Subject: A wooden motorised jeep kit for schools

Hello,

We sell technology kits to primary schools, and teachers keep asking for a vehicle. We would like a wooden toy jeep that children aged eight and up build themselves, and that then drives straight ahead under its own motor. It should look like an off-road car at a glance. We expect to sell 30,000 a year.

The children build it by hand in class: no glue, screws, soldering or tools, and no push above 80 N. Teachers want the circuit in plain sight, so that a child can see what is on and what is off. It must run on two AA cells (IEC R6, up to 14.5 x 50.5 mm), which schools already keep, and a child must be able to change them.

Finished, it has to fit a shelf tray: at most 160 mm long, 75 mm wide and 120 mm high, with the switch in any position. With its cells it should weigh no more than 150 g. It should do at least 1 m/s on a smooth floor and climb a ramp of 1 in 10. Nothing but the tyres may come within 5 mm of the floor, or it will catch on carpet edges. Children lean on things, so please allow for a hand pressing on the middle of the roof with 100 N. It is used indoors and must pass EN 71-1 and EN IEC 62115.

It will sell for about 6 euros, so the pieces, without cells, should cost us no more than 2.50 euros.

We have our own woodworking, laser, printing and packing hall, and regular suppliers for castings, plastics, rubber, turned and pressed metal, wire goods and electrical parts.

Regards

# The design

**What the floor, the ramp and the hand ask for**

At the 150 g limit the car weighs 1.47 N. A ramp of 1 in 10 then needs 0.146 N at the tyres, or 2.5 N mm at the axle on 34.7 mm wheels. The hand is the heavy load: 100 N, over eighty times the weight of a 120 g car. It has to pass from the roof to the wheels through joints that a child pushes together.

**Where two cells can go**

Hidden between the chassis rails, the cells would have to lie end to end, as the rails are 21 mm apart and two stacked cells with a holder would not fit between the front axle and the bonnet. That takes at least 101 mm, against 71.5 mm between the motor's seat and the front panel, and the car would grow to 174 mm. Standing on the roof they would reach 121 mm. So they lie side by side on the roof, in an open holder, where the teacher also wants them. The price is a high centre of mass. Even if the whole car's mass lay at the cells' axes, 80 mm up, it would tip only past 13 degrees, as the tyres touch the floor about 18.6 mm from the midline.

**A motor that stands up**

The cheapest motor is the common size 130: 3 V, 8,000 rpm free, 2 N mm at stall. Laid across the car with a plain gear pair, its 36.5 mm of can, tail and shaft must lie between the rails, as an opening for the can would leave about 2.5 mm of wood over the axle's hole. The rails and everything outside them then move out by 15.5 mm in all, which makes 81 mm over the mirrors.

Standing with its shaft down over the rear axle, the motor fits between the rails. Two flat boards hold it: a shaped hole in the deck grips the can's flats, and a small seat 12.5 mm lower grips the nose. A keeper under the roof stops it from climbing out.

An 8-tooth pinion drives a 40-tooth crown gear of module 0.5. At its rated 5,000 rpm the motor gives 0.75 N mm. With a fifth lost in the gears, the axle gets 0.75 x 5 x 0.8 = 3.0 N mm. A ratio of 4 would give 2.4, too little for the ramp at 150 g. At that load the car does 1,000 rpm x 109 mm = 1.8 m/s. The crown gear's rim reaches 11 mm from the axle and clears the floor by 6.35 mm.

**A mesh that no child has to set**

The gear's hub is 20.7 mm long and the rails butt on the 21 mm wide seat, so the gear can wander only 0.15 mm each way. The tips of its teeth have 0.25 mm to the roots of the pinion.

A loose collar lies between each wheel and its rail. Its 3.7 mm sleeve runs in the rail's 4.0 mm hole and, at the rear, ends against the gear's hub. However hard a wheel is pushed on, it cannot pinch the rail.

**Joints for small hands**

Wheels and gears go onto plain 2 mm steel. A bore that grips over its full length would take too much push, so each grips on a short land of 1.95 mm, and the rest, at 2.05 mm or slightly wider, keeps it square. For the crown gear that is 42 MPa x 7.5 mm² x 0.2 = 63 N to push on, and it slips at 63 N mm. The stalled motor puts 8 N mm on the axle.

The body is thirteen boards from twelve drawings, all of 2.5 mm plywood. Sheet of 4 mm would add about 25 g and leave only 5 g under the mass limit. The laser cuts slots, windows and outline and scores the lamps and door seams, with no tooling. A router's 2 mm cutter would leave 1 mm radii in the slot corners, where tabs must seat. Slots are 0.05 mm under size, and most have two small ribs that each bite 0.15 mm, so that they grip through the scatter of sheet and cut.

Both rails are cut from one drawing, and their noses form the front guards.

**Pieces that repay a mould**

A plywood wheel 13.4 mm wide would take six discs, or thirty per kit. One polypropylene mould makes all five wheels, spare included: 150,000 a year. Collars are polypropylene too. The gears are acetal, for its low friction and stiffness. The axles are drawn C45 wire, cut, pointed and nickel plated. The spare wheel's pin is headed like a nail.

**A switch that shows its state**

A bought open holder would need a separate switch and another soldered joint. Our ABS holder, stuck to the roof with two self-adhesive foam pads, carries a knife switch on its front wall, which links the two cells: blade up is off. The blade, contact and lead tags are stamped, and brass rivets serve as the cells' plus contacts. Springs, spring washer, motor and wire are bought.

Each cell sits under a clip that gives 1.1 to 1.6 mm to let it pass. A divider between the cells and a fence on the rear wall keep a coin or pin from bridging the terminals.

The two leads are soldered to the holder in the factory. They drop through the roof, pass notches in the keeper and are twisted onto the motor's tags. A knot in front of the keeper takes a tug from outside.

**How it goes together and comes apart**

The chassis grows on the left wheels as they lie on the table: axles, collars, left rail, crown gear, seat, right rail, right collars and wheels. Deck and motor go in from above, then the front and rear panels. With the roof lying alongside, the leads are connected and the drive is tried in the open. The left side, bonnet, roof and right side close the body, and the mirror bar and lamp bar drop in last. The closed body lifts off the chassis in one piece. Cells change from above.

**Check against the brief**

- Length, 160 mm: met, 144.1 mm from guards to spare wheel.
- Width, 75 mm: met, 65.6 mm over the mirrors.
- Height, 120 mm: met, 105.7 mm at the top of the blade's swing.
- Mass, 150 g: met by estimate, 120 g with zinc-carbon cells; alkaline ones add about 12 g.
- Floor clearance, 5 mm: met, 6.35 mm under the crown gear.
- Speed, 1 m/s: met by calculation, 1.8 m/s at the motor's rated load and a full 3 V, and 1.4 m/s when zinc-carbon cells of 1.3 ohm in all lose 0.4 V at 0.3 A.
- Straight ahead: to be tested. With 0.4 mm of play in rails 23.5 mm apart, each axle can stand askew by 1 degree; if the car curves, the rails' holes must fit the sleeves more closely.
- Ramp, 1 in 10: to be tested. The torque is there, but with half the weight on the rear axle the hard tyres need a friction of 0.2.
- Two AA cells, changed by a child: met for size, with bays 14.6 mm wide and 53.3 mm long between contacts, spring included; the clips' feel is to be tested.
- No tools, glue or soldering in class: met, with self-adhesive pads under the cell holder.
- Push, 80 N: to be tested, also for the boards, as the right side takes four tabs at once in ribbed slots; if they need more, the ribs must bite less. As drawn, wheels and gears take 50 to 70 N, but with wider tolerances the fit could grow from 0.05 to 0.125 mm, and the push in proportion to 175 N. So the moulds' core pins are corrected after the first shots, to hold the lands between 1.95 and 1.97 mm, and ring gauges sort the plated axles and spare pins to between 1.99 and 2.005 mm. The tightest fit is then 0.055 mm, which takes 70 x 0.055 / 0.05 = 77 N. That is too close on an assumed friction of 0.2, so it must be measured, and the lands shortened if it passes 80 N. At the loosest, 0.02 mm, the crown gear slips at 25 N mm, still three times what the stalled motor gives, but creep lowers that, so aged gears must be tried too.
- Hand on the roof, 100 N: to be tested. The roof's tabs see 1.6 MPa in shear. The rear axle takes 33 N per wheel on a 7 mm lever, or about 290 MPa, which drawn C45 wire bears. The doubt is the roof sheet, which bends between four tabs; after 0.6 mm the keeper stands on the motor. Its stress beside the keeper's slot has to be worked out before release.
- Visible circuit: met, the cells and the knife switch lie open on the roof, and the motor shows through the rear side windows.
- EN 71-1 and EN IEC 62115: missed for want of a fuse, which the model doesn't have; the rest is to be tested. The resistance of zinc-carbon cells limits a short to an estimated 2.3 A, but alkaline cells give more, and the instructions say to lift the blade when the car is stuck. A child may not do so, so before release the holder must get a resettable fuse between one cell and its lead tag, proved with alkaline cells against a short. Two things have to be worked out: a seat for it on the holder's rear wall, where the rivet now clamps the tag straight onto the cell's contact, and a rating that carries the car up the ramp without costing it too much voltage. It may not trip on a stalled motor, as such fuses trip at about twice the current they hold, and the motor's 0.7 A at stall is little more than twice its estimated 0.3 A on the ramp: held stalled on alkaline cells, the motor itself must stay safe to touch.
- Cost, 2.50 euros: not costed; all pieces, with the fuse, have to be priced first. One sheet thickness, one wheel mould, identical rails and a commodity motor serve it.

design.py (build123d, millimetres) builds the pieces and their assembly, and ends with product, the parts list, where each made piece names the folder of its shop programs. Its other words: bodies: what moves as one, the first standing still; joins: how the copies of a body hold; joints: a tree, each at 0 in the pose drawn; holds_by: the pair that keeps a setting, or hand, or load; flexible: thin and springy; stops: copies that meet at the end of a range; couples: gears, screws, belts and cables; rolls: how it runs on the floor; cables: drawn only; order: each copy with the way it comes from, and how far; show: about six seconds of the product at work; set: formed after fitting; along: threaded on before the wire is fixed; bends: pressed aside as the other moves; yearly: how many are made in a year; spec: the ratings, loads, sizes and flows of such a product; drives: what moves each axis; tolerances: datums, sizes and fits that matter, by piece. Part 1 of 2:

FILE: design.py
"""Wooden motorised jeep kit: a push-together plywood body on two chassis rails, driven at the rear axle from two AA cells.

X points forward, Y to the car's left, Z up. Upright panels are drawn flat, with their heights above the floor.
"""
from math import acos, asin, cos, degrees, pi, radians, sin, sqrt, tan

from build123d import *


# Plywood and its friction joints
PLY = 2.5
GRIP = 0.05  # a slot is this much smaller than its tab; PLY and the kerf are set from a test joint for each batch of sheets
CRUSH_R, CRUSH = 0.8, 0.15  # two ribs in a slot each bite this deep, so that it grips through the scatter of cut and sheet
CRUSH_IN = 1.5  # from the floor of a halving slot
SLOT = PLY - GRIP
TAB = 7.5
PROUD = 1.0  # tabs stand out of their slots
SCORE_W, SCORE_DEPTH = 0.3, 0.3  # lamp rings and door seams are scored, as the laser cuts no slit this fine
CORNER = 1.0

# Axes
WHEEL_R = 17.5
AXLE_Z = WHEEL_R
REAR_X, FRONT_X = -37.0, 36.0
SHAFT_D = 2.0
PRESS_BORE, GUIDE_BORE = 1.95, 2.05  # wheels and gears grip on a short land, so that a hand can push them on; the rest of the bore keeps them square
GUIDE_L, LAND_RAMP = 6.0, 0.2
RUN_HOLE = 4.0  # in the rails, for the collars' sleeves
LEAD_IN = 0.3

# Side panel
INNER_Y = 20.0
OUTER_Y = INNER_Y + PLY
TABS_SPAN = 2 * (OUTER_Y + PROUD)
TAIL_X, TAIL_Z, TAIL_KNEE_Z, TAIL_TOP_X, TAIL_R = -65.8, 30.2, 46.0, -64.0, 4.5
SILL_Z, APRON_Z, COWL_Z, TOP_Z = 24.2, 25.7, 55.0, 75.0
NOSE_X, NOSE_Z, NOSE_R = 62.0, 50.8, 3.5
PILLAR_TOP_X, PILLAR_FOOT_Z = 19.8, 58.5
REAR_ARCH, REAR_ARCH_R = (-37.7, 24.0), 19.4
FRONT_ARCH, FRONT_ARCH_R = (35.2, 25.6), 18.2
LUG_X, LUG_Z, LUG_R, LUG_HOLE_Z, LUG_HOLE = -24.0, 76.3, 6.5, 77.2, 4.0
WINDOW_LOW, WINDOW_HIGH = 50.4, 63.0
REAR_WINDOW = [(-46.8, WINDOW_LOW), (-18.6, WINDOW_LOW), (-18.6, WINDOW_HIGH), (-43.6, WINDOW_HIGH)]
DOOR_WINDOW = [(-6.0, WINDOW_LOW), (21.7, WINDOW_LOW), (15.0, WINDOW_HIGH), (-6.0, WINDOW_HIGH)]
HANDLE_AT, HANDLE_L, HANDLE_H = (-3.0, 45.7), 5.6, 2.2
DOOR_SEAM_X, DOOR_SEAM_LOW, DOOR_SEAM_TOP = -13.0, 44.3, 66.3

# Roof and bonnet
ROOF_Z = 68.3
ROOF_TOP = ROOF_Z + PLY
ROOF_REAR, ROOF_FRONT = -56.4, 24.8
ROOF_TABS_X = (-43.0, 9.5)
LEAD_HOLE_X, LEAD_HOLE_Y, LEAD_HOLE = -50.5, 15.5, 4.0
BONNET_AT, BONNET_SLOPE = (42.5, 49.0), 3.5  # middle of its tab; it falls toward the nose
BONNET_REAR, BONNET_FRONT = -12.5, 16.6
BONNET_HOLE_AT, BONNET_HOLE = (-8.7, 16.2), 1.8

# Mirror bar
MIRROR_X = 27.1
MIRROR_LOW, MIRROR_BAR_TOP, MIRROR_TOP = 49.8, 55.3, 59.8
MIRROR_IN, MIRROR_OUT = 23.0, 32.8
MIRROR_LAP_Z = 51.3

# Lamps, the same on the front panel and the lamp bar
LAMP_PITCH, LAMP_HOLE = 10.0, 3.0
LOBE_R, LOBE_RISE, VALLEY_RISE = 4.7, 0.9, 2.4
RING_R, RING_ARC = 3.9, 66.0
GLINT_Y, GLINT_L = 2.5, 4.2
LAMP_BAR_X, ROOF_LAMP_Z = 19.8, 77.0

# Front and rear panels
FRONT_PANEL_X = NOSE_X - PLY
FRONT_TAB_Z, FRONT_LAP_Z, FRONT_LAMP_Z = 36.1, 32.3, 46.6
REAR_PANEL_X, REAR_PANEL_LOW, REAR_TAB_Z, REAR_LAP_Z = -62.2, 23.2, 47.3, 26.6
REAR_PANEL_TOP = 65.0
SPARE_Z = 43.5
SPARE_HOLE = 1.9

# Chassis rails; their noses are the guards
RAIL_Y = 10.5  # inner face
RAIL_LOW, RAIL_TOP = 19.0, 46.5
GUARD_X, GUARD_TOP, GUARD_R, GUARD_CHAMFER = 68.5, 42.5, 5.0, 4.2
RAIL_STEP_X = (24.0, 32.0)  # drops to clear the bonnet
HOOK_X, HOOK_TOP = -66.0, 29.0  # holds the rear panel's foot
AXLE_LOBE_R, AXLE_LOBE_BLEND = 6.0, 3.0
DECK_REAR, DECK_FRONT, DECK_TAB_X = -55.0, 4.5, -13.8
DECK_Y = INNER_Y - 0.3

# Motor, size 130: can 20 x 15 x 25, shaft 2. It stands in the deck over the rear axle; its shaft points down
MOTOR_D, MOTOR_FLATS, MOTOR_L, CAN_L = 20.0, 15.0, 25.0, 20.5
MOTOR_NOSE_D, MOTOR_NOSE_L, MOTOR_TAIL_D, MOTOR_TAIL_L, MOTOR_SHAFT_L = 6.0, 1.6, 10.0, 2.0, 9.5
MOTOR_BUSH = 2.06
BRUSH_BLOCK_W, BRUSH_BLOCK_DEPTH, BRUSH_BLOCK_LOW = 10.0, 3.0, 18.0
MOTOR_TAG_X, MOTOR_TAG_Z, MOTOR_TAG_W, MOTOR_TAG_L, MOTOR_TAG_T, MOTOR_TAG_HOLE = 3.5, 21.0, 2.0, 3.0, 0.3, 1.0
MOTOR_Z = 34.0  # front face
SEAT_REAR, SEAT_FRONT, SEAT_TABS_X = -9.0, 25.0, (5.0, 19.0)  # from the motor's axis
SEAT_HOLE = MOTOR_NOSE_D - GRIP
KEEPER_X, KEEPER_W, KEEPER_GAP = REAR_X + 6.0, 28.0, 0.6  # the motor can lift by less than its nose is long

# Gears: an 8-tooth pinion on a 40-tooth crown gear
MODULE, PRESSURE_ANGLE, PINION_TEETH, CROWN_TEETH = 0.5, 20.0, 8, 40
RATIO = CROWN_TEETH / PINION_TEETH
SHIFT, BACKLASH = 0.3, 0.3  # the teeth run free with the crown gear 0.25 nearer to the pinion or further from it
PINION_R = MODULE * PINION_TEETH / 2
PINION_BASE_R = PINION_R * cos(radians(PRESSURE_ANGLE))
PINION_TIP_R = PINION_R + MODULE * (1 + SHIFT)
PINION_ROOT_R = PINION_R - MODULE * (1.2 - SHIFT)
PINION_L, PINION_LAND = 5.0, 2.0
CROWN_IN_R, CROWN_OUT_R = 9.6, 10.9
CROWN_TIP, CROWN_ROOT, CROWN_WEB, CROWN_BACK = 1.8, 2.95, 3.3, 4.3  # from the motor's axis
CROWN_MARGIN, CROWN_HUB_D, CROWN_LAND = 0.1, 5.5, 1.2
THRUST_GAP = 0.15  # the hub reaches this near to both rails, which butt on the motor's seat: that sets the mesh
CROWN_HUB_END = RAIL_Y - THRUST_GAP
ROOT_FILLET = 0.5  # of hubs and bosses

# Wheel: open rim at z = 0, face at WHEEL_W
WHEEL_W, WHEEL_FACE_Y = 13.4, 28.2
WHEEL_RIM_R, WHEEL_PART_Z, TREAD_R = 16.6, 3.8, 17.35
TYRE = [(WHEEL_RIM_R, 0), (TREAD_R, WHEEL_PART_Z), (17.25, 11.5), (16.7, 12.2), (13.4, 12.7)]
BEAD = [(13.2, 13.0), (12.4, 13.0), (12.1, WHEEL_W)]
CARCASS = [(17.0, WHEEL_PART_Z), (16.9, 9.2), (13.7, 12.4)]  # floor of the tread's grooves
LUGS, NOTCH_LOW_W, NOTCH_TOP_W = 22, 1.4, 2.3
SIPES, SIPE_W, SIPE_L = 3, 0.6, 2.2  # fine ribs at the root of each tread bar
SIPE_PITCH = 3.7  # degrees
SPOKES, SPOKE_W, WINDOW_IN_R, WINDOW_OUT_R, WINDOW_CORNER = 6, 2.3, 5.2, 10.5, 0.8
STUD_R, STUD_D, CAP_IN_R, CAP_OUT_R, FACE_RELIEF = 3.7, 1.1, 1.4, 2.1, 0.4
WHEEL_FLOOR_Z = 11.7
WHEEL_HOLLOW = [(15.6, 0), (15.5, 8.6), (12.4, WHEEL_FLOOR_Z)]
BOSS_R, BOSS_Z, BORE_DEPTH, WHEEL_LAND = 2.2, 4.2, 7.0, 2.3
WHEEL_RIB_W, WHEEL_RIB_Z = 1.0, 7.7
WHEEL_TURN = 10.0
DRAFT = 1.0

# Axles and collars
WHEEL_Y = WHEEL_FACE_Y - WHEEL_W
BOSS_Y = WHEEL_Y + BOSS_Z
AXLE_L = 2 * (BOSS_Y + BORE_DEPTH)
END_PLAY = 1.0
COLLAR_D, COLLAR_BORE, SLEEVE_D = 5.0, 2.1, RUN_HOLE - 0.3
COLLAR_L = BOSS_Y - RAIL_Y - PLY - END_PLAY / 2
SLEEVE_END = BOSS_Y - CROWN_HUB_END  # a collar's sleeve reaches through the rail to the crown gear, so that no push can pinch the rail
SPARE_HEAD_D, SPARE_HEAD_H = 4.0, 0.8
SPARE_PIN_L = PLY + BOSS_Z + BORE_DEPTH - 0.2  # the spare wheel stops with its rim on the panel

# Cell holder: origin in the middle of its underside. The bays take IEC R6 cells, 14.5 x 50.5 at most.
CELL_D, CELL_L, CELL_PIP_D, CELL_PIP_L, CELL_EDGE = 14.3, 50.3, 5.1, 1.2, 0.4
CELL_CAP_D, CELL_CAP_DEPTH = 10.5, 0.3  # the plus cap lies sunk in the jacket's rolled rim
TAPE_L, TAPE_W, TAPE_T, TAPE_X = 20.0, 20.0, 1.0, 14.0
HOLDER_X, HOLDER_Z = -11.8, ROOF_TOP + TAPE_T
HOLDER_L, HOLDER_SIDE_H, HOLDER_END_H, HOLDER_END_R = 58.0, 7.5, 12.7, 4.0
HOLDER_FLOOR, HOLDER_SIDE_WALL, HOLDER_END_WALL = 1.0, 1.2, 1.5
HOLDER_EDGE, HOLDER_DRAFT, SHUT_OFF = 0.6, 0.6, 3.0
BAY_R = 7.3
DIVIDER_W, DIVIDER_TOP, DIVIDER_FRONT = 1.0, 11.6, 22.0  # keeps each cell under its clip, and parts the rear contacts
CELL_Y, CELL_Z = BAY_R + DIVIDER_W / 2, HOLDER_FLOOR + CELL_D / 2
BAY_Y = CELL_Y + BAY_R
HOLDER_W = 2 * (BAY_Y + HOLDER_SIDE_WALL)
WALL_X = HOLDER_L / 2 - HOLDER_END_WALL  # inner face of an end wall, at the cells' height
CLIP_L, CLIP_TOP, CLIP_TOP_Y = 15.5, 13.6, 14.2
CLIP_BARB_Y = 13.3  # 12.9 from the divider's top: the clip gives 1.1 to 1.6 to pass a cell of 14 to 14.5
CLIP_WINDOW_Y = (CLIP_BARB_Y - 1.3, BAY_Y + 0.15)  # under each clip, for the mould's steel
FIXING_HOLE, FIXING_X = 3.0, 8.0
POST_Y, POST_W, POST_TOP = 12.5, 1.4, 13.1
STOP_W = 2.1  # the right post is wider at its foot, and takes the open blade on a slanted face
CONTACT_RIB_R, CONTACT_RIB_H = 1.8, 0.65  # carries the switch contact and stops the shut blade
FENCE_W, FENCE_H, FENCE_IN = 1.2, 2.5, 0.8  # on the rear wall: no coin or pin can lie on both tags
RIVET_HOLE, PAD_D, RECESS_D = 2.1, 5.0, 4.4

# Knife switch and contacts
BLADE_T, BLADE_EYE_R, BLADE_L, BLADE_TIP_R = 0.4, 3.0, 23.4, 2.3
BLADE_BACK, BLADE_BELLY = 1.6, 4.4  # its two edges, from the pivot
BELLY_FROM, BELLY_TO, HANDLE_FROM = 6.0, 15.2, 17.2
BLADE_ANGLE, BLADE_OPEN = 41.0, 114.0
BLADE_SHUT = degrees(asin((BLADE_BELLY + CONTACT_RIB_R) / (2 * CELL_Y)))
CONTACT_T, CONTACT_EYE_R, CONTACT_ARM = 0.25, 2.8, (-5.1, -3.3)  # its heel lies close over the floor, so that it can't turn
TONGUE_X, TONGUE_W, TONGUE_ROOT = -5.6, 2.2, -2.7
TONGUE_L, TONGUE_SET, FLARE_L, FLARE_ANGLE, CONTACT_BEND_R = 4.6, 7.5, 0.4, 52.5, 1.5
TAG_T, TAG_EYE_R, TAG_L, TAG_TIP_R, TAG_HOLE = BLADE_T, 2.3, 4.2, 1.7, 1.2
RIVET_D, RIVET_HEAD_D, RIVET_HEAD_H = 2.0, 3.6, 0.8
RIVET_BORE, RIVET_BORE_DEPTH, RIVET_ROLL_D, RIVET_ROLL_H = 1.3, 0.6, 3.2, 0.35
RIVET_EDGE = 0.2
SPRING_WIRE, SPRING_FOOT_R, SPRING_END_R = 0.5, 2.9, 2.15  # a stock battery spring; the rivet's head passes through its last turn
SPRING_EYE, SPRING_RUN_OUT, SPRING_COILS, SPRING_LAST, SPRING_STEP = 240, 210, 900, 120, 30  # degrees of winding
RIVET_GRIP = SPRING_WIRE + HOLDER_END_WALL + TAG_T
PAD_H, RECESS_DEPTH = SPRING_WIRE, SPRING_WIRE + CONTACT_T + CONTACT_RIB_H + HOLDER_END_WALL - RIVET_GRIP  # the three contact rivets have one grip
SPRING_L = 2 * WALL_X - CONTACT_RIB_H - CONTACT_T - RIVET_HEAD_H - CELL_L
WASHER_D, WASHER_BORE, WASHER_H = 6.0, 3.2, 0.6  # presses with 80 N, so that the blade takes 3 to 4 N at its tip
PIVOT_D, PIVOT_HOLE, PIVOT_HEAD_H, PIVOT_ROLL_D = 3.0, 3.1, 0.7, 3.5
PIVOT_L = WASHER_H + BLADE_T  # the pivot's shoulder seats on the wall and sets the washer's height, however hard the tail is rolled
PIVOT_SHOULDER = [(RIVET_D / 2, -PIVOT_L), (PIVOT_D / 2, -PIVOT_L), (PIVOT_D / 2, 0)]
PIVOT_GRIP = PIVOT_L + HOLDER_END_WALL - RECESS_DEPTH

# Leads
LEAD_D = 1.4
LEAD_NOTCH_Y, LEAD_NOTCH_Z = 9.0, ROOF_Z - 2.0

LOW = (Align.CENTER, Align.MIN)
HIGH = (Align.CENTER, Align.MAX)
ON_BASE = (Align.CENTER, Align.CENTER, Align.MIN)


def lamp_row(z, count=4):
    return [((k - (count - 1) / 2) * LAMP_PITCH, z) for k in range(count)]


FRONT_LAMPS = lamp_row(FRONT_LAMP_Z) + lamp_row(FRONT_LAMP_Z - LAMP_PITCH, 2)


def lamp_lines():
    """A ring in four arcs round the lamp's square hole, and a straight line on each side of it."""
    with BuildLine(mode=Mode.PRIVATE) as lamp:
        for quarter in range(4):
            CenterArc((0, 0), RING_R, 90 * quarter - RING_ARC / 2, RING_ARC)
        for y in (-GLINT_Y, GLINT_Y):
            Line((y, -GLINT_L / 2), (y, GLINT_L / 2))
    return lamp.edges()


def door_seam(hand):
    with BuildLine(mode=Mode.PRIVATE) as seam:
        Line((hand * DOOR_SEAM_X, DOOR_SEAM_LOW), (hand * DOOR_SEAM_X, DOOR_SEAM_TOP))
    return seam.edges()


def scores(lines):
    with BuildSketch(mode=Mode.PRIVATE) as grooves:
        trace(lines, SCORE_W)
    return grooves.sketch


def corners(sketch, *points):
    """The sketch's vertices nearest to these points."""
    return [sketch.sketch_local.vertices().sort_by_distance((*point, 0))[0] for point in points]


def gripping_bore(mouth, land_from, land_to):
    """A bore's section, from its mouth up: a lead-in, the guide, and the land that grips the shaft. Further than GUIDE_L from the land it has draft."""
    guide, land, ramp = GUIDE_BORE / 2, PRESS_BORE / 2, land_from - LAND_RAMP
    drafted = max(ramp - GUIDE_L - LEAD_IN - mouth, 0)
    wide = guide + drafted * tan(radians(DRAFT))
    entry = [(wide + LEAD_IN, mouth), (wide, mouth + LEAD_IN)] + [(guide, ramp - GUIDE_L)] * (drafted > 0)
    with BuildSketch(mode=Mode.PRIVATE) as bore:
        Polygon((0, mouth), *entry, (guide, ramp), (land, land_from), (land, land_to), (0, land_to), align=None)
    return bore.sketch


def motor_outline(tight=0.0):
    with BuildSketch(mode=Mode.PRIVATE) as outline:
        Circle((MOTOR_D - tight) / 2)
        Rectangle(2 * MOTOR_D, MOTOR_FLATS - tight, mode=Mode.INTERSECT)
    return outline.sketch


def crush_ribs(across):
    with BuildSketch(mode=Mode.PRIVATE) as ribs:
        with GridLocations(across + 2 * (CRUSH_R - CRUSH), 0, 2, 1):
            Circle(CRUSH_R)
    return ribs.sketch


def tab(length):
    """Runs along y, with a lead-in at both ends."""
    with BuildSketch(mode=Mode.PRIVATE) as outline:
        Rectangle(TAB, length)
        chamfer(outline.vertices(), LEAD_IN)
    return outline.sketch


def slot():
    """Takes a tab whose width lies along x."""
    with BuildSketch(mode=Mode.PRIVATE) as outline:
        Rectangle(TAB - GRIP, SLOT)
        add(crush_ribs(TAB), mode=Mode.SUBTRACT)
    return outline.sketch


def halving_slot(depth):
    """Its floor is at the origin, and it opens toward -y."""
    with BuildSketch(mode=Mode.PRIVATE) as outline:
        Rectangle(SLOT, depth, align=HIGH)
        with Locations((0, -CRUSH_IN)):
            add(crush_ribs(PLY), mode=Mode.SUBTRACT)
    return outline.sketch


def side_panel(hand):
    """Seen from outside the car: hand is 1 for the right side and -1 for the left."""
    cowl_x = MIRROR_X + PLY - GRIP / 2
    pillar_x = MIRROR_X + GRIP / 2
    with BuildPart() as side:
        with BuildSketch() as outline:
            Polygon((TAIL_X, TAIL_Z), (REAR_ARCH[0], TAIL_Z), (REAR_ARCH[0], SILL_Z), (FRONT_ARCH[0], SILL_Z), (FRONT_ARCH[0], APRON_Z),
                    (NOSE_X, APRON_Z), (NOSE_X, NOSE_Z), (cowl_x, COWL_Z), (cowl_x, MIRROR_LAP_Z), (pillar_x, MIRROR_LAP_Z),
                    (pillar_x, PILLAR_FOOT_Z), (PILLAR_TOP_X, TOP_Z), (TAIL_TOP_X, TOP_Z), (TAIL_X, TAIL_KNEE_Z), align=None)
            fillet(corners(outline, (TAIL_TOP_X, TOP_Z)), TAIL_R)
            fillet(corners(outline, (NOSE_X, NOSE_Z)), NOSE_R)
            fillet(corners(outline, (TAIL_X, TAIL_Z), (PILLAR_TOP_X, TOP_Z)), CORNER)
            for centre, radius in ((REAR_ARCH, REAR_ARCH_R), (FRONT_ARCH, FRONT_ARCH_R)):
                with Locations(centre):
                    Circle(radius, mode=Mode.SUBTRACT)
            fillet(corners(outline, (REAR_ARCH[0] + REAR_ARCH_R, SILL_Z), (FRONT_ARCH[0] - FRONT_ARCH_R, SILL_Z)), CORNER)
            with Locations((LUG_X, LUG_Z)):
                Circle(LUG_R)
                Rectangle(2 * LUG_R, LUG_R, align=HIGH)
            with Locations((MIRROR_X + PLY / 2, MIRROR_LAP_Z + CRUSH_IN)):
                add(crush_ribs(PLY))
        extrude(amount=PLY)
        # Windows, lug hole and door handle
        with BuildSketch():
            Polygon(*REAR_WINDOW, align=None)
            Polygon(*DOOR_WINDOW, align=None)
            with Locations((LUG_X, LUG_HOLE_Z)):
                Circle(LUG_HOLE / 2)
            with Locations(HANDLE_AT):
                Ellipse(HANDLE_L / 2, HANDLE_H / 2)
        extrude(amount=PLY, mode=Mode.SUBTRACT)
        # Slots for roof, bonnet, rear panel and front panel
        with BuildSketch():
            with Locations([(x, ROOF_Z + PLY / 2) for x in ROOF_TABS_X]):
                add(slot())
            with Locations(BONNET_AT):
                add(slot(), rotation=-BONNET_SLOPE)
            with Locations((REAR_PANEL_X + PLY / 2, REAR_TAB_Z)):
                add(slot(), rotation=90)
            with Locations((NOSE_X, FRONT_TAB_Z)):
                Rectangle(2 * PLY, TAB - GRIP)
        extrude(amount=PLY, mode=Mode.SUBTRACT)
        if hand < 0:
            mirror(about=Plane.YZ, mode=Mode.REPLACE)
        with BuildSketch(Plane.XY.offset(PLY)):
            add(scores(door_seam(hand)))
        extrude(amount=-SCORE_DEPTH, mode=Mode.SUBTRACT)
    return side.part


def make_right_side():
    return side_panel(1)


def make_left_side():
    return side_panel(-1)


def make_chassis_rail():
    panel_rear, panel_front = REAR_PANEL_X + GRIP / 2, REAR_PANEL_X + PLY - GRIP / 2
    with BuildPart() as rail:
        with BuildSketch() as outline:
            Polygon((HOOK_X, RAIL_LOW), (GUARD_X, RAIL_LOW), (GUARD_X, GUARD_TOP), (RAIL_STEP_X[1], GUARD_TOP), (RAIL_STEP_X[0], RAIL_TOP),
                    (panel_front, RAIL_TOP), (panel_front, REAR_LAP_Z), (panel_rear, REAR_LAP_Z), (panel_rear, HOOK_TOP), (HOOK_X, HOOK_TOP), align=None)
            fillet(corners(outline, (GUARD_X, GUARD_TOP)), GUARD_R)
            fillet(corners(outline, (HOOK_X, HOOK_TOP)), CORNER)
            chamfer(corners(outline, (GUARD_X, RAIL_LOW), (HOOK_X, RAIL_LOW)), GUARD_CHAMFER)
            # Axle lobes and the deck's tab
            with Locations((REAR_X, AXLE_Z), (FRONT_X, AXLE_Z)):
                Circle(AXLE_LOBE_R)
            fillet(corners(outline, *[(x + way * AXLE_LOBE_R, RAIL_LOW) for x in (REAR_X, FRONT_X) for way in (-1, 1)]), AXLE_LOBE_BLEND)
            with Locations((DECK_TAB_X, RAIL_TOP)):
                add(tab(2 * (PLY + PROUD)))
        extrude(amount=PLY)
        # Axle bearings, the front panel's halving slot and the motor seat's slots
        with BuildSketch():
            with Locations((REAR_X, AXLE_Z), (FRONT_X, AXLE_Z)):
                Circle(RUN_HOLE / 2)
            with Locations((FRONT_PANEL_X + PLY / 2, FRONT_LAP_Z)):
                Rectangle(SLOT, GUARD_TOP, align=LOW)
            with Locations([(REAR_X + x, MOTOR_Z - PLY / 2) for x in SEAT_TABS_X]):
                add(slot())
        extrude(amount=PLY, mode=Mode.SUBTRACT)
    return rail.part


def make_motor_deck():
    with BuildPart() as deck:
        with BuildSketch():
            with Locations(((DECK_REAR + DECK_FRONT) / 2, 0)):
                Rectangle(DECK_FRONT - DECK_REAR, 2 * DECK_Y)
            with Locations((REAR_X, 0)):
                add(motor_outline(GRIP), mode=Mode.SUBTRACT)
            with Locations((DECK_TAB_X, 0)), GridLocations(0, 2 * RAIL_Y + PLY, 1, 2):
                add(slot(), mode=Mode.SUBTRACT)
        extrude(amount=PLY)
    return deck.part


def make_motor_seat():
    """Carries the motor's front face and centres its nose over the axle"""
    with BuildPart() as seat:
        with BuildSketch():
            with Locations(((SEAT_REAR + SEAT_FRONT) / 2, 0)):
                Rectangle(SEAT_FRONT - SEAT_REAR, 2 * RAIL_Y)
            with Locations([(x, 0) for x in SEAT_TABS_X]):
                add(tab(2 * (RAIL_Y + PLY)))
            Circle(SEAT_HOLE / 2, mode=Mode.SUBTRACT)
        extrude(amount=PLY)
    return seat.part


def make_motor_keeper():
    """Hangs from the roof and keeps the motor on its seat; each lead passes one of its notches"""
    low = MOTOR_Z + MOTOR_L + KEEPER_GAP
    with BuildPart() as keeper:
        with BuildSketch():
            with Locations((0, ROOF_Z)):
                Rectangle(KEEPER_W, ROOF_Z - low, align=HIGH)
                add(tab(2 * PLY))
            with Locations((0, LEAD_NOTCH_Z)), GridLocations(2 * LEAD_NOTCH_Y, 0, 2, 1):
                Circle(PLY / 2, mode=Mode.SUBTRACT)
                Rectangle(PLY, ROOF_Z - LEAD_NOTCH_Z, align=LOW, mode=Mode.SUBTRACT)
        extrude(amount=PLY)
    return keeper.part


def make_front_panel():
    with BuildPart() as panel:
        with BuildSketch():
            with Locations((0, APRON_Z)):
                Rectangle(2 * INNER_Y, FRONT_LAMP_Z - APRON_Z, align=LOW)
            with Locations((0, FRONT_LAMP_Z)):
                Rectangle(3 * LAMP_PITCH + 2 * LOBE_R, LOBE_RISE, align=LOW)
                Rectangle(3 * LAMP_PITCH, VALLEY_RISE, align=LOW)
            with Locations(lamp_row(FRONT_LAMP_Z + LOBE_RISE)):
                Circle(LOBE_R)
            with Locations((0, FRONT_TAB_Z)):
                add(tab(TABS_SPAN), rotation=90)
        extrude(amount=PLY)
        # Halving slots for the rails, and six lamps
        with BuildSketch():
            with Locations((0, FRONT_LAP_Z)), GridLocations(2 * RAIL_Y + PLY, 0, 2, 1):
                add(halving_slot(FRONT_LAP_Z))
            with Locations(FRONT_LAMPS):
                Rectangle(LAMP_HOLE, LAMP_HOLE)
        extrude(amount=PLY, mode=Mode.SUBTRACT)
        with BuildSketch(Plane.XY.offset(PLY)):
            with Locations(FRONT_LAMPS):
                add(scores(lamp_lines()))
        extrude(amount=-SCORE_DEPTH, mode=Mode.SUBTRACT)
    return panel.part


def make_rear_panel():
    with BuildPart() as panel:
        with BuildSketch():
            with Locations((0, REAR_PANEL_LOW)):
                Rectangle(2 * INNER_Y, REAR_PANEL_TOP - REAR_PANEL_LOW, align=LOW)
            with Locations((0, REAR_TAB_Z)):
                add(tab(TABS_SPAN), rotation=90)
            with Locations((0, REAR_LAP_Z)), GridLocations(2 * RAIL_Y + PLY, 0, 2, 1):
                add(halving_slot(REAR_LAP_Z), mode=Mode.SUBTRACT)
            with Locations((0, SPARE_Z)):
                Circle(SPARE_HOLE / 2, mode=Mode.SUBTRACT)
        extrude(amount=PLY)
    return panel.part


def make_roof():
    with BuildPart() as roof:
        with BuildSketch():
            with Locations(((ROOF_REAR + ROOF_FRONT) / 2, 0)):
                Rectangle(ROOF_FRONT - ROOF_REAR, 2 * INNER_Y)
            with Locations([(x, 0) for x in ROOF_TABS_X]):
                add(tab(TABS_SPAN))
            with Locations([(x + PLY / 2, 0) for x in (LAMP_BAR_X, KEEPER_X)]):
                add(slot(), rotation=90, mode=Mode.SUBTRACT)
            with Locations((LEAD_HOLE_X, 0)), GridLocations(0, 2 * LEAD_HOLE_Y, 1, 2):
                Circle(LEAD_HOLE / 2, mode=Mode.SUBTRACT)
        extrude(amount=PLY)
    return roof.part


def make_bonnet():
    with BuildPart() as bonnet:
        with BuildSketch():
            with Locations(((BONNET_REAR + BONNET_FRONT) / 2, 0)):
                Rectangle(BONNET_FRONT - BONNET_REAR, 2 * INNER_Y)
            add(tab(TABS_SPAN))
            with Locations(BONNET_HOLE_AT):
                Circle(BONNET_HOLE / 2, mode=Mode.SUBTRACT)
        extrude(amount=PLY)
    return bonnet.part


def make_mirror_bar():
    with BuildPart() as bar:
        with BuildSketch() as outline:
            with Locations((0, MIRROR_LOW)):
                Rectangle(2 * MIRROR_OUT, MIRROR_TOP - MIRROR_LOW, align=LOW)
            with Locations((0, MIRROR_BAR_TOP)):
                Rectangle(2 * MIRROR_IN, MIRROR_TOP, align=LOW, mode=Mode.SUBTRACT)
            ears = [(MIRROR_OUT, MIRROR_LOW), (MIRROR_OUT, MIRROR_TOP), (MIRROR_IN, MIRROR_TOP)]
            fillet(corners(outline, *[(way * y, z) for y, z in ears for way in (-1, 1)]), CORNER)
            with Locations((0, MIRROR_LAP_Z)), GridLocations(2 * INNER_Y + PLY, 0, 2, 1):
                Rectangle(SLOT, MIRROR_LAP_Z, align=HIGH, mode=Mode.SUBTRACT)
        extrude(amount=PLY)
    return bar.part


def make_lamp_bar():
    with BuildPart() as bar:
        with BuildSketch():
            with Locations((0, ROOF_TOP)):
                Rectangle(3 * LAMP_PITCH + 2 * LOBE_R, ROOF_LAMP_Z + LOBE_RISE - ROOF_TOP, align=LOW)
                Rectangle(3 * LAMP_PITCH, ROOF_LAMP_Z + VALLEY_RISE - ROOF_TOP, align=LOW)
                add(tab(2 * PLY))
            with Locations(lamp_row(ROOF_LAMP_Z + LOBE_RISE)):
                Circle(LOBE_R)
            with Locations(lamp_row(ROOF_LAMP_Z)):
                Rectangle(LAMP_HOLE, LAMP_HOLE, mode=Mode.SUBTRACT)
        extrude(amount=PLY)
        with BuildSketch(Plane.XY.offset(PLY)):
            with Locations(lamp_row(ROOF_LAMP_Z)):
                add(scores(lamp_lines()))
        extrude(amount=-SCORE_DEPTH, mode=Mode.SUBTRACT)
    return bar.part


def make_wheel():
    boss_root_r = BOSS_R + (WHEEL_FLOOR_Z - BOSS_Z) * tan(radians(DRAFT))
    groove_in_r, sipe_in_r = CARCASS[-1][0], CARCASS[1][0]
    bore_end = BOSS_Z + BORE_DEPTH
    with BuildPart() as wheel:
        with BuildSketch(Plane.XZ):
            Polygon((0, 0), *TYRE, *BEAD, (0, WHEEL_W), align=None)
        revolve(axis=Axis.Z)
        # Tread: grooves that deepen into notches at the shoulder, all open toward the face
        with BuildPart(mode=Mode.PRIVATE) as notch:
            with BuildSketch(Plane.YZ.offset(groove_in_r)):
                Polygon((-NOTCH_LOW_W / 2, WHEEL_PART_Z), (NOTCH_LOW_W / 2, WHEEL_PART_Z), (NOTCH_TOP_W / 2, WHEEL_W), (-NOTCH_TOP_W / 2, WHEEL_W), align=None)
            extrude(amount=WHEEL_R)
            with BuildSketch(Plane.XZ):
                Polygon((0, WHEEL_PART_Z), *CARCASS, (0, CARCASS[-1][1]), align=None)
            revolve(axis=Axis.Z, mode=Mode.SUBTRACT)
        with PolarLocations(0, LUGS, start_angle=180 / LUGS):
            add(notch.part, mode=Mode.SUBTRACT)
        with BuildSketch(Plane.XY.offset(WHEEL_PART_Z)):
            with Locations([Rotation(0, 0, (k - (SIPES - 1) / 2) * SIPE_PITCH) for k in range(SIPES)]), PolarLocations(sipe_in_r, LUGS):
                Rectangle(WHEEL_R - sipe_in_r, SIPE_W, align=(Align.MIN, Align.CENTER))
        extrude(amount=SIPE_L, taper=DRAFT)
        # Hollow back, with the axle boss and a rib behind each spoke
        with BuildPart(mode=Mode.SUBTRACT):
            with BuildSketch(Plane.XZ) as hollow:
                Polygon((0, 0), *WHEEL_HOLLOW, (boss_root_r, WHEEL_FLOOR_Z), (BOSS_R, BOSS_Z), (0, BOSS_Z), align=None)
                fillet(corners(hollow, (boss_root_r, WHEEL_FLOOR_Z)), ROOT_FILLET)
            revolve(axis=Axis.Z)
            rib_tip = WHEEL_RIB_W / 2 - (WHEEL_FLOOR_Z - WHEEL_RIB_Z) * tan(radians(DRAFT))
            for spoke in range(SPOKES // 2):
                with BuildSketch(Plane.YZ.rotated((0, 0, spoke * 360 / SPOKES))):
                    Polygon((-rib_tip, WHEEL_RIB_Z), (rib_tip, WHEEL_RIB_Z), (WHEEL_RIB_W / 2, WHEEL_FLOOR_Z), (-WHEEL_RIB_W / 2, WHEEL_FLOOR_Z), align=None)
                extrude(amount=WHEEL_R, both=True, mode=Mode.SUBTRACT)
        with BuildSketch(Plane.XZ):
            add(gripping_bore(BOSS_Z, bore_end - WHEEL_LAND, bore_end))
        revolve(axis=Axis.Z, mode=Mode.SUBTRACT)
        # Face: six windows, six stud dimples and the ring round the hub cap
        with BuildSketch(Plane.XY.offset(WHEEL_FLOOR_Z)) as windows:
            Circle(WINDOW_OUT_R)
            RegularPolygon(WINDOW_IN_R, SPOKES, major_radius=False, mode=Mode.SUBTRACT)
            with PolarLocations(WINDOW_OUT_R, SPOKES):
                Rectangle(2 * WINDOW_OUT_R, SPOKE_W, mode=Mode.SUBTRACT)
            fillet(windows.vertices(), WINDOW_CORNER)
        extrude(amount=WHEEL_W - WHEEL_FLOOR_Z, mode=Mode.SUBTRACT)
        with BuildSketch(Plane.XY.offset(WHEEL_W)):
            Circle(CAP_OUT_R)
            Circle(CAP_IN_R, mode=Mode.SUBTRACT)
            with PolarLocations(STUD_R, SPOKES, start_angle=180 / SPOKES):
                Circle(STUD_D / 2)
        extrude(amount=-FACE_RELIEF, mode=Mode.SUBTRACT)
    return wheel.part


def make_axle():
    with BuildPart() as axle:
        Cylinder(SHAFT_D / 2, AXLE_L, align=ON_BASE)
        chamfer(axle.edges().filter_by(GeomType.CIRCLE), LEAD_IN)
    return axle.part


def make_spare_pin():
    """Its head, on z = 0, lies inside the rear panel and takes the push when the spare wheel goes on"""
    with BuildPart() as pin:
        Cylinder(SPARE_HEAD_D / 2, SPARE_HEAD_H, align=ON_BASE)
        fillet(pin.edges().sort_by(Axis.Z)[-1], RIVET_EDGE)
        with BuildSketch():
            Circle(SHAFT_D / 2)
        extrude(amount=-SPARE_PIN_L)
        chamfer(pin.edges().sort_by(Axis.Z)[0], LEAD_IN)
    return pin.part


def make_collar():
    """Slips onto the axle, with z = 0 on the wheel's boss; its sleeve runs in the rail"""
    bore, shoulder_r = COLLAR_BORE / 2, COLLAR_D / 2 - COLLAR_L * tan(radians(DRAFT))
    with BuildPart() as collar:
        with BuildSketch(Plane.XZ) as section:
            Polygon((bore, 0), (COLLAR_D / 2, 0), (shoulder_r, COLLAR_L), (SLEEVE_D / 2, COLLAR_L), (SLEEVE_D / 2, SLEEVE_END), (bore, SLEEVE_END), align=None)
            chamfer(corners(section, (bore, 0), (SLEEVE_D / 2, SLEEVE_END)), LEAD_IN)
        revolve(axis=Axis.Z)
    return collar.part


def pinion_half_angle(r):
    """Half of the angle that a pinion tooth spans at radius r, in radians."""
    pressure, here = radians(PRESSURE_ANGLE), acos(min(PINION_BASE_R / r, 1))
    return (pi / 2 + 2 * SHIFT * tan(pressure)) / PINION_TEETH + (tan(pressure) - pressure) - (tan(here) - here)


def make_pinion():
    """Its mouth is at z = 0; it is pushed on until the shaft's end is flush with its other face."""
    def flank(r, side):
        return (r * cos(pinion_half_angle(r)), side * r * sin(pinion_half_angle(r)))

    with BuildPart() as pinion:
        with BuildSketch(mode=Mode.PRIVATE) as tooth:
            with BuildLine():
                for side in (-1, 1):
                    Line((0, 0), flank(PINION_BASE_R, side))
                    Spline([flank(PINION_BASE_R + (PINION_TIP_R - PINION_BASE_R) * (k / 5) ** 2, side) for k in range(6)])
                ThreePointArc(flank(PINION_TIP_R, -1), (PINION_TIP_R, 0), flank(PINION_TIP_R, 1))
            make_face()
        with BuildSketch():
            Circle(PINION_ROOT_R)
            with PolarLocations(0, PINION_TEETH):
                add(tooth.sketch)
        extrude(amount=PINION_L)
        with BuildSketch(Plane.XZ):
            add(gripping_bore(0, PINION_L - PINION_LAND, PINION_L))
        revolve(axis=Axis.Z, mode=Mode.SUBTRACT)
    return pinion.part


def crown_tooth_section(r):
    """At radius r a crown tooth is the rack that rolls on the pinion's circle of r / RATIO."""
    rolling = r / RATIO
    slope = tan(acos(PINION_BASE_R / rolling))
    half = rolling * (pi / PINION_TEETH - pinion_half_angle(rolling)) - BACKLASH / 2
    tip, root = half + (CROWN_TIP - rolling) * slope, half + (CROWN_ROOT - rolling) * slope
    return [(-tip, CROWN_TIP), (tip, CROWN_TIP), (root, CROWN_ROOT), (-root, CROWN_ROOT)]


def make_crown_gear():
    """Heights count from the motor's axis: the teeth point to -z."""
    rim_in, rim_out = CROWN_IN_R - CROWN_MARGIN, CROWN_OUT_R + CROWN_MARGIN
    hub_r, lean = CROWN_HUB_D / 2, tan(radians(DRAFT / 2))
    hub_roots = [(hub_r + (CROWN_HUB_END + CROWN_WEB) * lean, CROWN_WEB), (hub_r + (CROWN_HUB_END - CROWN_BACK) * lean, CROWN_BACK)]
    with BuildPart() as gear:
        with BuildSketch(Plane.XZ) as section:
            Polygon((0, -CROWN_HUB_END), (hub_r, -CROWN_HUB_END), hub_roots[0], (rim_in + CROWN_ROOT - CROWN_WEB, CROWN_WEB), (rim_in, CROWN_ROOT), (rim_out, CROWN_ROOT),
                    (rim_out, CROWN_BACK), hub_roots[1], (hub_r, CROWN_HUB_END), (0, CROWN_HUB_END), align=None)
            fillet(corners(section, *hub_roots), ROOT_FILLET)
            half_bore = gripping_bore(-CROWN_HUB_END, -CROWN_LAND / 2, 0)
            add([half_bore, half_bore.mirror(Plane.XZ)], mode=Mode.SUBTRACT)
        revolve(axis=Axis.Z)
        with BuildPart(mode=Mode.PRIVATE) as tooth:
            for r in (CROWN_IN_R, (CROWN_IN_R + CROWN_OUT_R) / 2, CROWN_OUT_R):
                with BuildSketch(Plane.YZ.offset(r)):
                    Polygon(*crown_tooth_section(r), align=None)
            loft()
        with PolarLocations(0, CROWN_TEETH):
            add(tooth.part)
    return gear.part


def brush_block():
    with BuildSketch(mode=Mode.PRIVATE) as block:
        with Locations((0, -MOTOR_FLATS / 2)):
            Rectangle(BRUSH_BLOCK_W, BRUSH_BLOCK_DEPTH, align=LOW)
    return block.sketch


def make_motor():
    """The can; its front face is at z = 0 and the shaft points down."""
    with BuildPart() as can:
        extrude(motor_outline(), amount=CAN_L)
        with BuildSketch(Plane.XY.offset(BRUSH_BLOCK_LOW)):
            add(brush_block())
        extrude(amount=CAN_L, mode=Mode.SUBTRACT)
        with BuildSketch():
            Circle(MOTOR_NOSE_D / 2)
        extrude(amount=-MOTOR_NOSE_L)
        chamfer(can.edges().sort_by(Axis.Z)[0], LEAD_IN)
        Hole(MOTOR_BUSH / 2)
    return can.part


def make_motor_end_cap():
    with BuildPart() as cap:
        with BuildSketch(Plane.XY.offset(CAN_L)):
            add(motor_outline())
        extrude(amount=MOTOR_L - CAN_L)
        with BuildSketch(Plane.XY.offset(BRUSH_BLOCK_LOW)):
            add(brush_block())
        extrude(amount=CAN_L - BRUSH_BLOCK_LOW)
        with BuildSketch(Plane.XY.offset(MOTOR_L)):
            Circle(MOTOR_TAIL_D / 2)
        extrude(amount=MOTOR_TAIL_L)
        with BuildSketch(Plane.XY.offset(CAN_L)):
            Circle(MOTOR_BUSH / 2)
        extrude(amount=MOTOR_L - CAN_L, mode=Mode.SUBTRACT)
    return cap.part


def make_motor_tag():
    with BuildPart() as tag:
        with BuildSketch():
            Rectangle(MOTOR_TAG_W, MOTOR_TAG_L - MOTOR_TAG_W / 2, align=HIGH)
            with Locations((0, MOTOR_TAG_W / 2 - MOTOR_TAG_L)):
                Circle(MOTOR_TAG_W / 2)
                Circle(MOTOR_TAG_HOLE / 2, mode=Mode.SUBTRACT)
        extrude(amount=MOTOR_TAG_T)
    return tag.part


def make_motor_rotor():
    with BuildPart() as rotor:
        with Locations((0, 0, -MOTOR_SHAFT_L)):
            Cylinder(SHAFT_D / 2, MOTOR_SHAFT_L + CAN_L + MOTOR_TAIL_L, align=ON_BASE)
        chamfer(rotor.edges().sort_by(Axis.Z)[0], LEAD_IN / 2)
    return rotor.part


def clip_windows():
    """The room under both clips, open through the floor; its free faces lean, as steel shuts on steel there."""
    barb_z = CELL_Z + sqrt(BAY_R**2 - (CLIP_BARB_Y - CELL_Y) ** 2)
    with BuildPart(mode=Mode.PRIVATE) as rooms:
        with BuildSketch(Plane.YZ):
            with BuildLine():
                Polyline((CLIP_BARB_Y, barb_z), (CLIP_WINDOW_Y[0], 0), (CLIP_WINDOW_Y[1], 0), (BAY_Y, CELL_Z))
                RadiusArc((BAY_Y, CELL_Z), (CLIP_BARB_Y, barb_z), -BAY_R)
            make_face()
            mirror(about=Plane.YZ)
        extrude(amount=CLIP_L, both=True)
        with BuildSketch(Plane.XZ):
            Trapezoid(CLIP_L + 2 * CLIP_TOP * tan(radians(SHUT_OFF)), CLIP_TOP, 90 - SHUT_OFF, align=LOW)
        extrude(amount=HOLDER_W, both=True, mode=Mode.INTERSECT)
    return rooms.part


def make_cell_holder():
    lean = tan(radians(HOLDER_DRAFT))
    side_y = HOLDER_W / 2
    with BuildPart() as holder:
        # Body, as high as the end walls
        with BuildSketch(Plane.YZ) as end:
            foot, top = side_y - HOLDER_SIDE_H * lean, side_y - (HOLDER_END_H - HOLDER_SIDE_H) * lean
            Polygon((-foot, 0), (foot, 0), (side_y, HOLDER_SIDE_H), (top, HOLDER_END_H), (-top, HOLDER_END_H), (-side_y, HOLDER_SIDE_H), align=None)
            fillet(end.vertices().group_by(Axis.Y)[-1], HOLDER_END_R)
        extrude(amount=HOLDER_L / 2, both=True)
        fillet(holder.faces().filter_by(Axis.X).edges(), HOLDER_EDGE)
        # The bay, and the side walls cut down between the ends
        with BuildSketch(Plane.XY.offset(HOLDER_FLOOR)):
            narrower = (CELL_Z - HOLDER_FLOOR) * lean
            Rectangle(2 * (WALL_X - narrower), 2 * (BAY_Y - narrower))
        extrude(amount=HOLDER_END_H, taper=-HOLDER_DRAFT, mode=Mode.SUBTRACT)
        with BuildSketch(Plane.XZ):
            low, high = WALL_X + (HOLDER_SIDE_H - CELL_Z) * lean, WALL_X + (HOLDER_END_H - CELL_Z) * lean
            Polygon((-low, HOLDER_SIDE_H), (low, HOLDER_SIDE_H), (high, HOLDER_END_H), (-high, HOLDER_END_H), align=None)
        extrude(amount=HOLDER_W, both=True, mode=Mode.SUBTRACT)
        # A clip with rounded corners curves over each cell
        with BuildPart():
            with BuildSketch(Plane.YZ):
                with BuildLine():
                    Polyline((CLIP_TOP_Y, CLIP_TOP), (CLIP_BARB_Y + LEAD_IN, CLIP_TOP), (CLIP_BARB_Y, CLIP_TOP - LEAD_IN), (CLIP_BARB_Y, HOLDER_SIDE_H), (side_y, HOLDER_SIDE_H))
                    TangentArc((side_y, HOLDER_SIDE_H), (CLIP_TOP_Y, CLIP_TOP), tangent=(-lean, 1))
                make_face()
                mirror(about=Plane.YZ)
            extrude(amount=CLIP_L, both=True)
            with BuildSketch(Plane.XZ):
                RectangleRounded(CLIP_L, CLIP_TOP, HOLDER_EDGE, align=LOW)
            extrude(amount=HOLDER_W, both=True, mode=Mode.INTERSECT)
        add(clip_windows(), mode=Mode.SUBTRACT)
        # Divider between the cells, the fence behind it, and two posts on the front wall
        with BuildSketch(Plane.XY.offset(HOLDER_FLOOR)):
            with Locations((DIVIDER_FRONT, 0)):
                Rectangle(DIVIDER_FRONT + WALL_X + HOLDER_END_WALL / 2, DIVIDER_W + 2 * (CELL_Z - HOLDER_FLOOR) * lean, align=(Align.MAX, Align.CENTER))
        extrude(amount=DIVIDER_TOP - HOLDER_FLOOR, taper=HOLDER_DRAFT)
        with BuildSketch(Plane.YZ.offset(-HOLDER_L / 2)):
            with Locations((0, HOLDER_END_H / 2)):
                SlotOverall(HOLDER_END_H - 2 * FENCE_IN, FENCE_W, rotation=90)
        extrude(amount=-FENCE_H, taper=DRAFT)
        with BuildPart():
            with BuildSketch(Plane.XY.offset(HOLDER_FLOOR)):
                with Locations((WALL_X - POST_W / 4, POST_Y)):
                    Rectangle(POST_W, POST_W)
                with Locations((WALL_X - POST_W / 4, -POST_Y - POST_W / 2)):
                    Rectangle(POST_W, STOP_W, align=LOW)
            extrude(amount=POST_TOP - HOLDER_FLOOR, taper=HOLDER_DRAFT)
            with BuildSketch(Plane.YZ):
                with Locations(Location((-CELL_Y, CELL_Z), BLADE_OPEN)):
                    Rectangle(2 * BLADE_L, 2 * BLADE_BACK)
            extrude(amount=HOLDER_L, mode=Mode.SUBTRACT)
        # A rib inside the front wall carries the switch contact, a pad on the rear wall the plus tag; the front rivets' tails lie sunk
        with BuildSketch(Plane.YZ.offset(WALL_X - CONTACT_RIB_H)):
            with Locations((CELL_Y, CELL_Z)):
                Circle(CONTACT_RIB_R)
                Trapezoid(2 * (CONTACT_RIB_R + CELL_Z * lean), CELL_Z, 90 - HOLDER_DRAFT, align=HIGH)
        extrude(amount=CONTACT_RIB_H + HOLDER_END_WALL / 2)
        with BuildSketch(Plane.YZ.offset(-HOLDER_L / 2)):
            with Locations((CELL_Y, CELL_Z)):
                Circle(PAD_D / 2)
        extrude(amount=-PAD_H)
        with BuildSketch(Plane.YZ.offset(HOLDER_L / 2)):
            with Locations((0, CELL_Z)), GridLocations(2 * CELL_Y, 0, 2, 1):
                Circle(RECESS_D / 2)
        extrude(amount=-RECESS_DEPTH, mode=Mode.SUBTRACT)
        # Rivet holes and fixing holes
        with BuildSketch(Plane.YZ):
            with Locations((0, CELL_Z)), GridLocations(2 * CELL_Y, 0, 2, 1):
                Circle(RIVET_HOLE / 2)
        extrude(amount=HOLDER_L, both=True, mode=Mode.SUBTRACT)
        with BuildSketch():
            with GridLocations(2 * FIXING_X, 2 * CELL_Y, 2, 2):
                Circle(FIXING_HOLE / 2)
        extrude(amount=HOLDER_FLOOR, mode=Mode.SUBTRACT)
    return holder.part

def make_switch_blade():
    tip_y = BLADE_BACK - BLADE_TIP_R
    handle_y = tip_y - BLADE_TIP_R
    with BuildPart() as blade:
        with BuildSketch() as outline:
            Polygon((0, -BLADE_BACK), (BELLY_FROM, -BLADE_BELLY), (BELLY_TO, -BLADE_BELLY), (HANDLE_FROM, handle_y), (BLADE_L, handle_y), (BLADE_L, BLADE_BACK), (0, BLADE_BACK), align=None)
            fillet(corners(outline, (BELLY_FROM, -BLADE_BELLY), (BELLY_TO, -BLADE_BELLY), (HANDLE_FROM, handle_y)), CORNER)
            Circle(BLADE_EYE_R)
            with Locations((BLADE_L, tip_y)):
                Circle(BLADE_TIP_R)
            Circle(PIVOT_HOLE / 2, mode=Mode.SUBTRACT)
        extrude(amount=BLADE_T)
    return blade.part


def contact_base():
    """The flat part of the switch contact: its eye, and the arm that carries the tongue."""
    slot_foot = [(-CONTACT_EYE_R, CONTACT_ARM[1]), (TONGUE_X + TONGUE_W, CONTACT_ARM[1])]
    with BuildSketch(mode=Mode.PRIVATE) as base:
        Polygon((TONGUE_X, CONTACT_ARM[0]), (0, CONTACT_ARM[0]), (CONTACT_EYE_R, -CONTACT_EYE_R), (CONTACT_EYE_R, 0), (-CONTACT_EYE_R, 0), *slot_foot,
                (TONGUE_X + TONGUE_W, TONGUE_ROOT), (TONGUE_X, TONGUE_ROOT), align=None)
        fillet(corners(base, *slot_foot), CONTACT_T)
        Circle(CONTACT_EYE_R)
        Circle(RIVET_HOLE / 2, mode=Mode.SUBTRACT)
    return base.sketch


def make_switch_contact():
    """The tongue leans up to the wall (+z), so that the blade always has to lift it; its tip flares as a lead-in"""
    mid_r = CONTACT_BEND_R + CONTACT_T / 2
    with BuildPart() as contact:
        extrude(contact_base(), amount=CONTACT_T)
        with BuildSketch(Plane.YZ.offset(TONGUE_X)):
            with BuildLine():
                root = JernArc((TONGUE_ROOT, CONTACT_T / 2), (1, 0), mid_r, TONGUE_SET)
                leaf = Line(root @ 1, root @ 1 + (root % 1) * TONGUE_L)
                crest = JernArc(leaf @ 1, leaf % 1, mid_r, -FLARE_ANGLE)
                Line(crest @ 1, crest @ 1 + (crest % 1) * FLARE_L)
            trace(line_width=CONTACT_T)
        extrude(amount=TONGUE_W, dir=(1, 0, 0))
    return contact.part


def make_lead_tag():
    with BuildPart() as tag:
        with BuildSketch():
            Circle(TAG_EYE_R)
            with Locations((TAG_L / 2, 0)):
                SlotCenterToCenter(TAG_L, 2 * TAG_TIP_R)
            Circle(RIVET_HOLE / 2, mode=Mode.SUBTRACT)
            with Locations((TAG_L, 0)):
                Circle(TAG_HOLE / 2, mode=Mode.SUBTRACT)
        extrude(amount=TAG_T)
    return tag.part


def set_rivet(head_d, head_h, grip, roll_d, shoulder=((RIVET_D / 2, 0),)):
    """Semi-tubular, as set, with its head on z = 0."""
    floor, tail = RIVET_BORE_DEPTH - grip, -grip - RIVET_ROLL_H
    with BuildPart() as rivet:
        with BuildSketch(Plane.XZ) as section:
            Polygon((0, head_h), (0, floor), (RIVET_BORE / 2, floor), (RIVET_BORE / 2, tail), (roll_d / 2, tail), (roll_d / 2, -grip), (RIVET_D / 2, -grip),
                    *shoulder, (head_d / 2, 0), (head_d / 2, head_h), align=None)
            fillet(corners(section, (head_d / 2, head_h), (roll_d / 2, tail), (RIVET_BORE / 2, tail)), RIVET_EDGE)
        revolve(axis=Axis.Z)
    return rivet.part


def make_contact_rivet():
    """Its head clinches a spring's eye, or is the left cell's plus contact."""
    return set_rivet(RIVET_HEAD_D, RIVET_HEAD_H, RIVET_GRIP, RIVET_ROLL_D)


def make_pivot_rivet():
    """Washer and blade sit on its shoulder; its head is the right cell's plus contact."""
    return set_rivet(WASHER_D, PIVOT_HEAD_H, PIVOT_GRIP, PIVOT_ROLL_D, PIVOT_SHOULDER)


def make_wave_washer():
    with BuildPart() as washer:
        Cylinder(WASHER_D / 2, WASHER_H, align=ON_BASE)
        Hole(WASHER_BORE / 2)
    return washer.part


def make_cell_spring():
    """At its fitted length. The eye lies flat under the rivet's head; from there the wire runs out past the head and coils up to the cell."""
    wire_r = SPRING_WIRE / 2
    eye_r, top = RIVET_HOLE / 2 + wire_r, SPRING_L - wire_r
    stretches = [(SPRING_EYE, eye_r, wire_r), (SPRING_RUN_OUT, SPRING_FOOT_R, wire_r), (SPRING_COILS, SPRING_END_R, top), (SPRING_LAST, SPRING_END_R, top)]
    wound = [Vector(eye_r, 0, wire_r)]
    for angle, end_r, end_z in stretches:
        start, steps = wound[-1], angle // SPRING_STEP
        wound += [start + (Vector(end_r, 0, end_z) - start) * (k / steps) for k in range(1, steps + 1)]
    with BuildPart() as spring:
        with BuildLine():
            wire = Spline([point.rotate(Axis.Z, k * SPRING_STEP) for k, point in enumerate(wound)])
        with BuildSketch(Plane(wire @ 0, z_dir=wire % 0)):
            Circle(wire_r)
        sweep(path=wire)
    return spring.part


def make_tape_pad():
    with BuildPart() as pad:
        with BuildSketch():
            RectangleRounded(TAPE_L, TAPE_W, CORNER)
        extrude(amount=TAPE_T)
    return pad.part


def make_cell():
    with BuildPart() as cell:
        Cylinder(CELL_D / 2, CELL_L - CELL_PIP_L, align=ON_BASE)
        fillet(cell.edges().filter_by(GeomType.CIRCLE), CELL_EDGE)
        with BuildSketch(Plane.XY.offset(CELL_L - CELL_PIP_L)):
            Circle(CELL_CAP_D / 2)
        extrude(amount=-CELL_CAP_DEPTH, mode=Mode.SUBTRACT)
        Cylinder(CELL_PIP_D / 2, CELL_L, align=ON_BASE)
    return cell.part


def lengthwise(y):
    """Stands a panel up along the car; its thickness runs from y toward the right."""
    return Location((0, y, 0), (90, 0, 0))


def crosswise(x):
    """Stands a panel up across the car; its thickness runs forward from x."""
    return Location(Plane.YZ.offset(x))


def on_axle(x, y, side, turn=0.0):
    """On an axle at y, the piece's z pointing to that side (1 left, -1 right)."""
    return Location((x, y, AXLE_Z)) * Rotation(0, turn, 0) * Rotation(-90 * side, 0, 0)


def on_cell_axis(x, side, way, turn=0.0):
    """On a cell's axis at x from the holder's middle, the piece's z pointing forward (1) or back (-1)."""
    return Location((HOLDER_X + x, side * CELL_Y, HOLDER_Z + CELL_Z)) * Rotation(turn, 0, 0) * Location(Plane((0, 0, 0), (0, 1, 0), (way, 0, 0)))


CONTACT_X = WALL_X - CONTACT_RIB_H - CONTACT_T
PIVOT_X = WALL_X - PIVOT_L
TAG_X = -HOLDER_L / 2

if __name__ == "__main__":
    rail, wheel, axle, collar = make_chassis_rail(), make_wheel(), make_axle(), make_collar()
    rivet, spring, tag, cell, tape, motor_tag = make_contact_rivet(), make_cell_spring(), make_lead_tag(), make_cell(), make_tape_pad(), make_motor_tag()
    motor_at = Location((REAR_X, 0, MOTOR_Z))
    assembly = Compound(children=[
        *[lengthwise(y) * rail for y in (-RAIL_Y, RAIL_Y + PLY)],  # Chassis rail
        lengthwise(-INNER_Y) * make_right_side(),  # Right side-1
        Rotation(0, 0, 180) * lengthwise(-INNER_Y) * make_left_side(),  # Left side-1
        Location((0, 0, RAIL_TOP)) * make_motor_deck(),  # Motor deck-1
        Location((REAR_X, 0, MOTOR_Z - PLY)) * make_motor_seat(),  # Motor seat-1
        crosswise(KEEPER_X) * make_motor_keeper(),  # Motor keeper-1
        crosswise(FRONT_PANEL_X) * make_front_panel(),  # Front panel-1
        crosswise(REAR_PANEL_X) * make_rear_panel(),  # Rear panel-1
        crosswise(MIRROR_X) * make_mirror_bar(),  # Mirror bar-1
        crosswise(LAMP_BAR_X) * make_lamp_bar(),  # Lamp bar-1
        Location((0, 0, ROOF_Z)) * make_roof(),  # Roof-1
        Location((BONNET_AT[0], 0, BONNET_AT[1]), (0, BONNET_SLOPE, 0)) * Location((0, 0, -PLY / 2)) * make_bonnet(),  # Bonnet-1
        *[on_axle(x, -AXLE_L / 2, 1) * axle for x in (REAR_X, FRONT_X)],  # Axle
        *[on_axle(x, side * WHEEL_Y, side, WHEEL_TURN) * wheel for x in (REAR_X, FRONT_X) for side in (-1, 1)],  # Wheel
        Location(Plane((REAR_PANEL_X, 0, SPARE_Z), (0, 1, 0), (-1, 0, 0))) * wheel,  # Wheel-5
        crosswise(REAR_PANEL_X + PLY) * Location((0, SPARE_Z)) * make_spare_pin(),  # Spare pin-1
        *[on_axle(x, side * BOSS_Y, -side) * collar for x in (REAR_X, FRONT_X) for side in (-1, 1)],  # Collar
        on_axle(REAR_X, 0, 1, 180 / CROWN_TEETH) * make_crown_gear(),  # Crown gear-1
        motor_at * Location((0, 0, PINION_L - MOTOR_SHAFT_L), (180, 0, 0)) * make_pinion(),  # Pinion-1
        motor_at * make_motor(),  # Motor-1
        motor_at * make_motor_end_cap(),  # Motor end cap-1
        motor_at * make_motor_rotor(),  # Motor rotor-1
        *[motor_at * Location((way * MOTOR_TAG_X, -MOTOR_FLATS / 2, MOTOR_TAG_Z)) * motor_tag for way in (-1, 1)],  # Motor tag
        *[Location((HOLDER_X + way * TAPE_X, 0, ROOF_TOP)) * tape for way in (-1, 1)],  # Tape pad
        Location((HOLDER_X, 0, HOLDER_Z)) * make_cell_holder(),  # Cell holder-1
        on_cell_axis(WALL_X - BLADE_T, -1, 1, BLADE_ANGLE) * make_switch_blade(),  # Switch blade-1
        on_cell_axis(PIVOT_X, -1, 1) * make_wave_washer(),  # Wave washer-1
        on_cell_axis(CONTACT_X, 1, 1, BLADE_SHUT) * make_switch_contact(),  # Switch contact-1
        on_cell_axis(TAG_X, -1, -1, 180) * tag,  # Lead tag-1
        on_cell_axis(TAG_X - PAD_H, 1, -1) * tag,  # Lead tag-2
        on_cell_axis(PIVOT_X, -1, -1) * make_pivot_rivet(),  # Pivot rivet-1
        on_cell_axis(CONTACT_X - SPRING_WIRE, 1, -1) * rivet,  # Contact rivet-1
        on_cell_axis(SPRING_WIRE - WALL_X, -1, 1) * rivet,  # Contact rivet-2
        on_cell_axis(-WALL_X, 1, 1) * rivet,  # Contact rivet-3
        on_cell_axis(-WALL_X, -1, 1) * spring,  # Cell spring-1
        on_cell_axis(CONTACT_X, 1, -1) * spring,  # Cell spring-2
        on_cell_axis(SPRING_L - WALL_X, -1, 1) * cell,  # AA cell-1
        on_cell_axis(CONTACT_X - SPRING_L, 1, -1) * cell,  # AA cell-2
    ])

MOTOR = "DC motor size 130, 3 V 0.7 A, 8000 rpm"
PANELS = ["Chassis rail", "Right side", "Left side", "Motor deck", "Motor seat", "Motor keeper", "Front panel", "Rear panel", "Mirror bar", "Lamp bar", "Roof", "Bonnet"]
LEFT, RIGHT, UP, DOWN, FORWARD, BACK = [0, 1, 0], [0, -1, 0], [0, 0, 1], [0, 0, -1], [1, 0, 0], [-1, 0, 0]
CELL_AXIS_Z = HOLDER_Z + CELL_Z
TAG_EYE_X, TAG_EYE_Y = HOLDER_X + TAG_X - TAG_T, CELL_Y + TAG_L
KNOT_X = KEEPER_X + PLY + 5.0
MOTOR_EYE_Y, MOTOR_EYE_Z = (MOTOR_TAG_W - MOTOR_FLATS) / 2 - MOTOR_TAG_L, MOTOR_Z + MOTOR_TAG_Z
SWITCH_SHUT = round(BLADE_SHUT - BLADE_ANGLE, 1)
SWITCH_OPEN = BLADE_OPEN - BLADE_ANGLE
STALL_TORQUE = 0.008  # N m at the axle
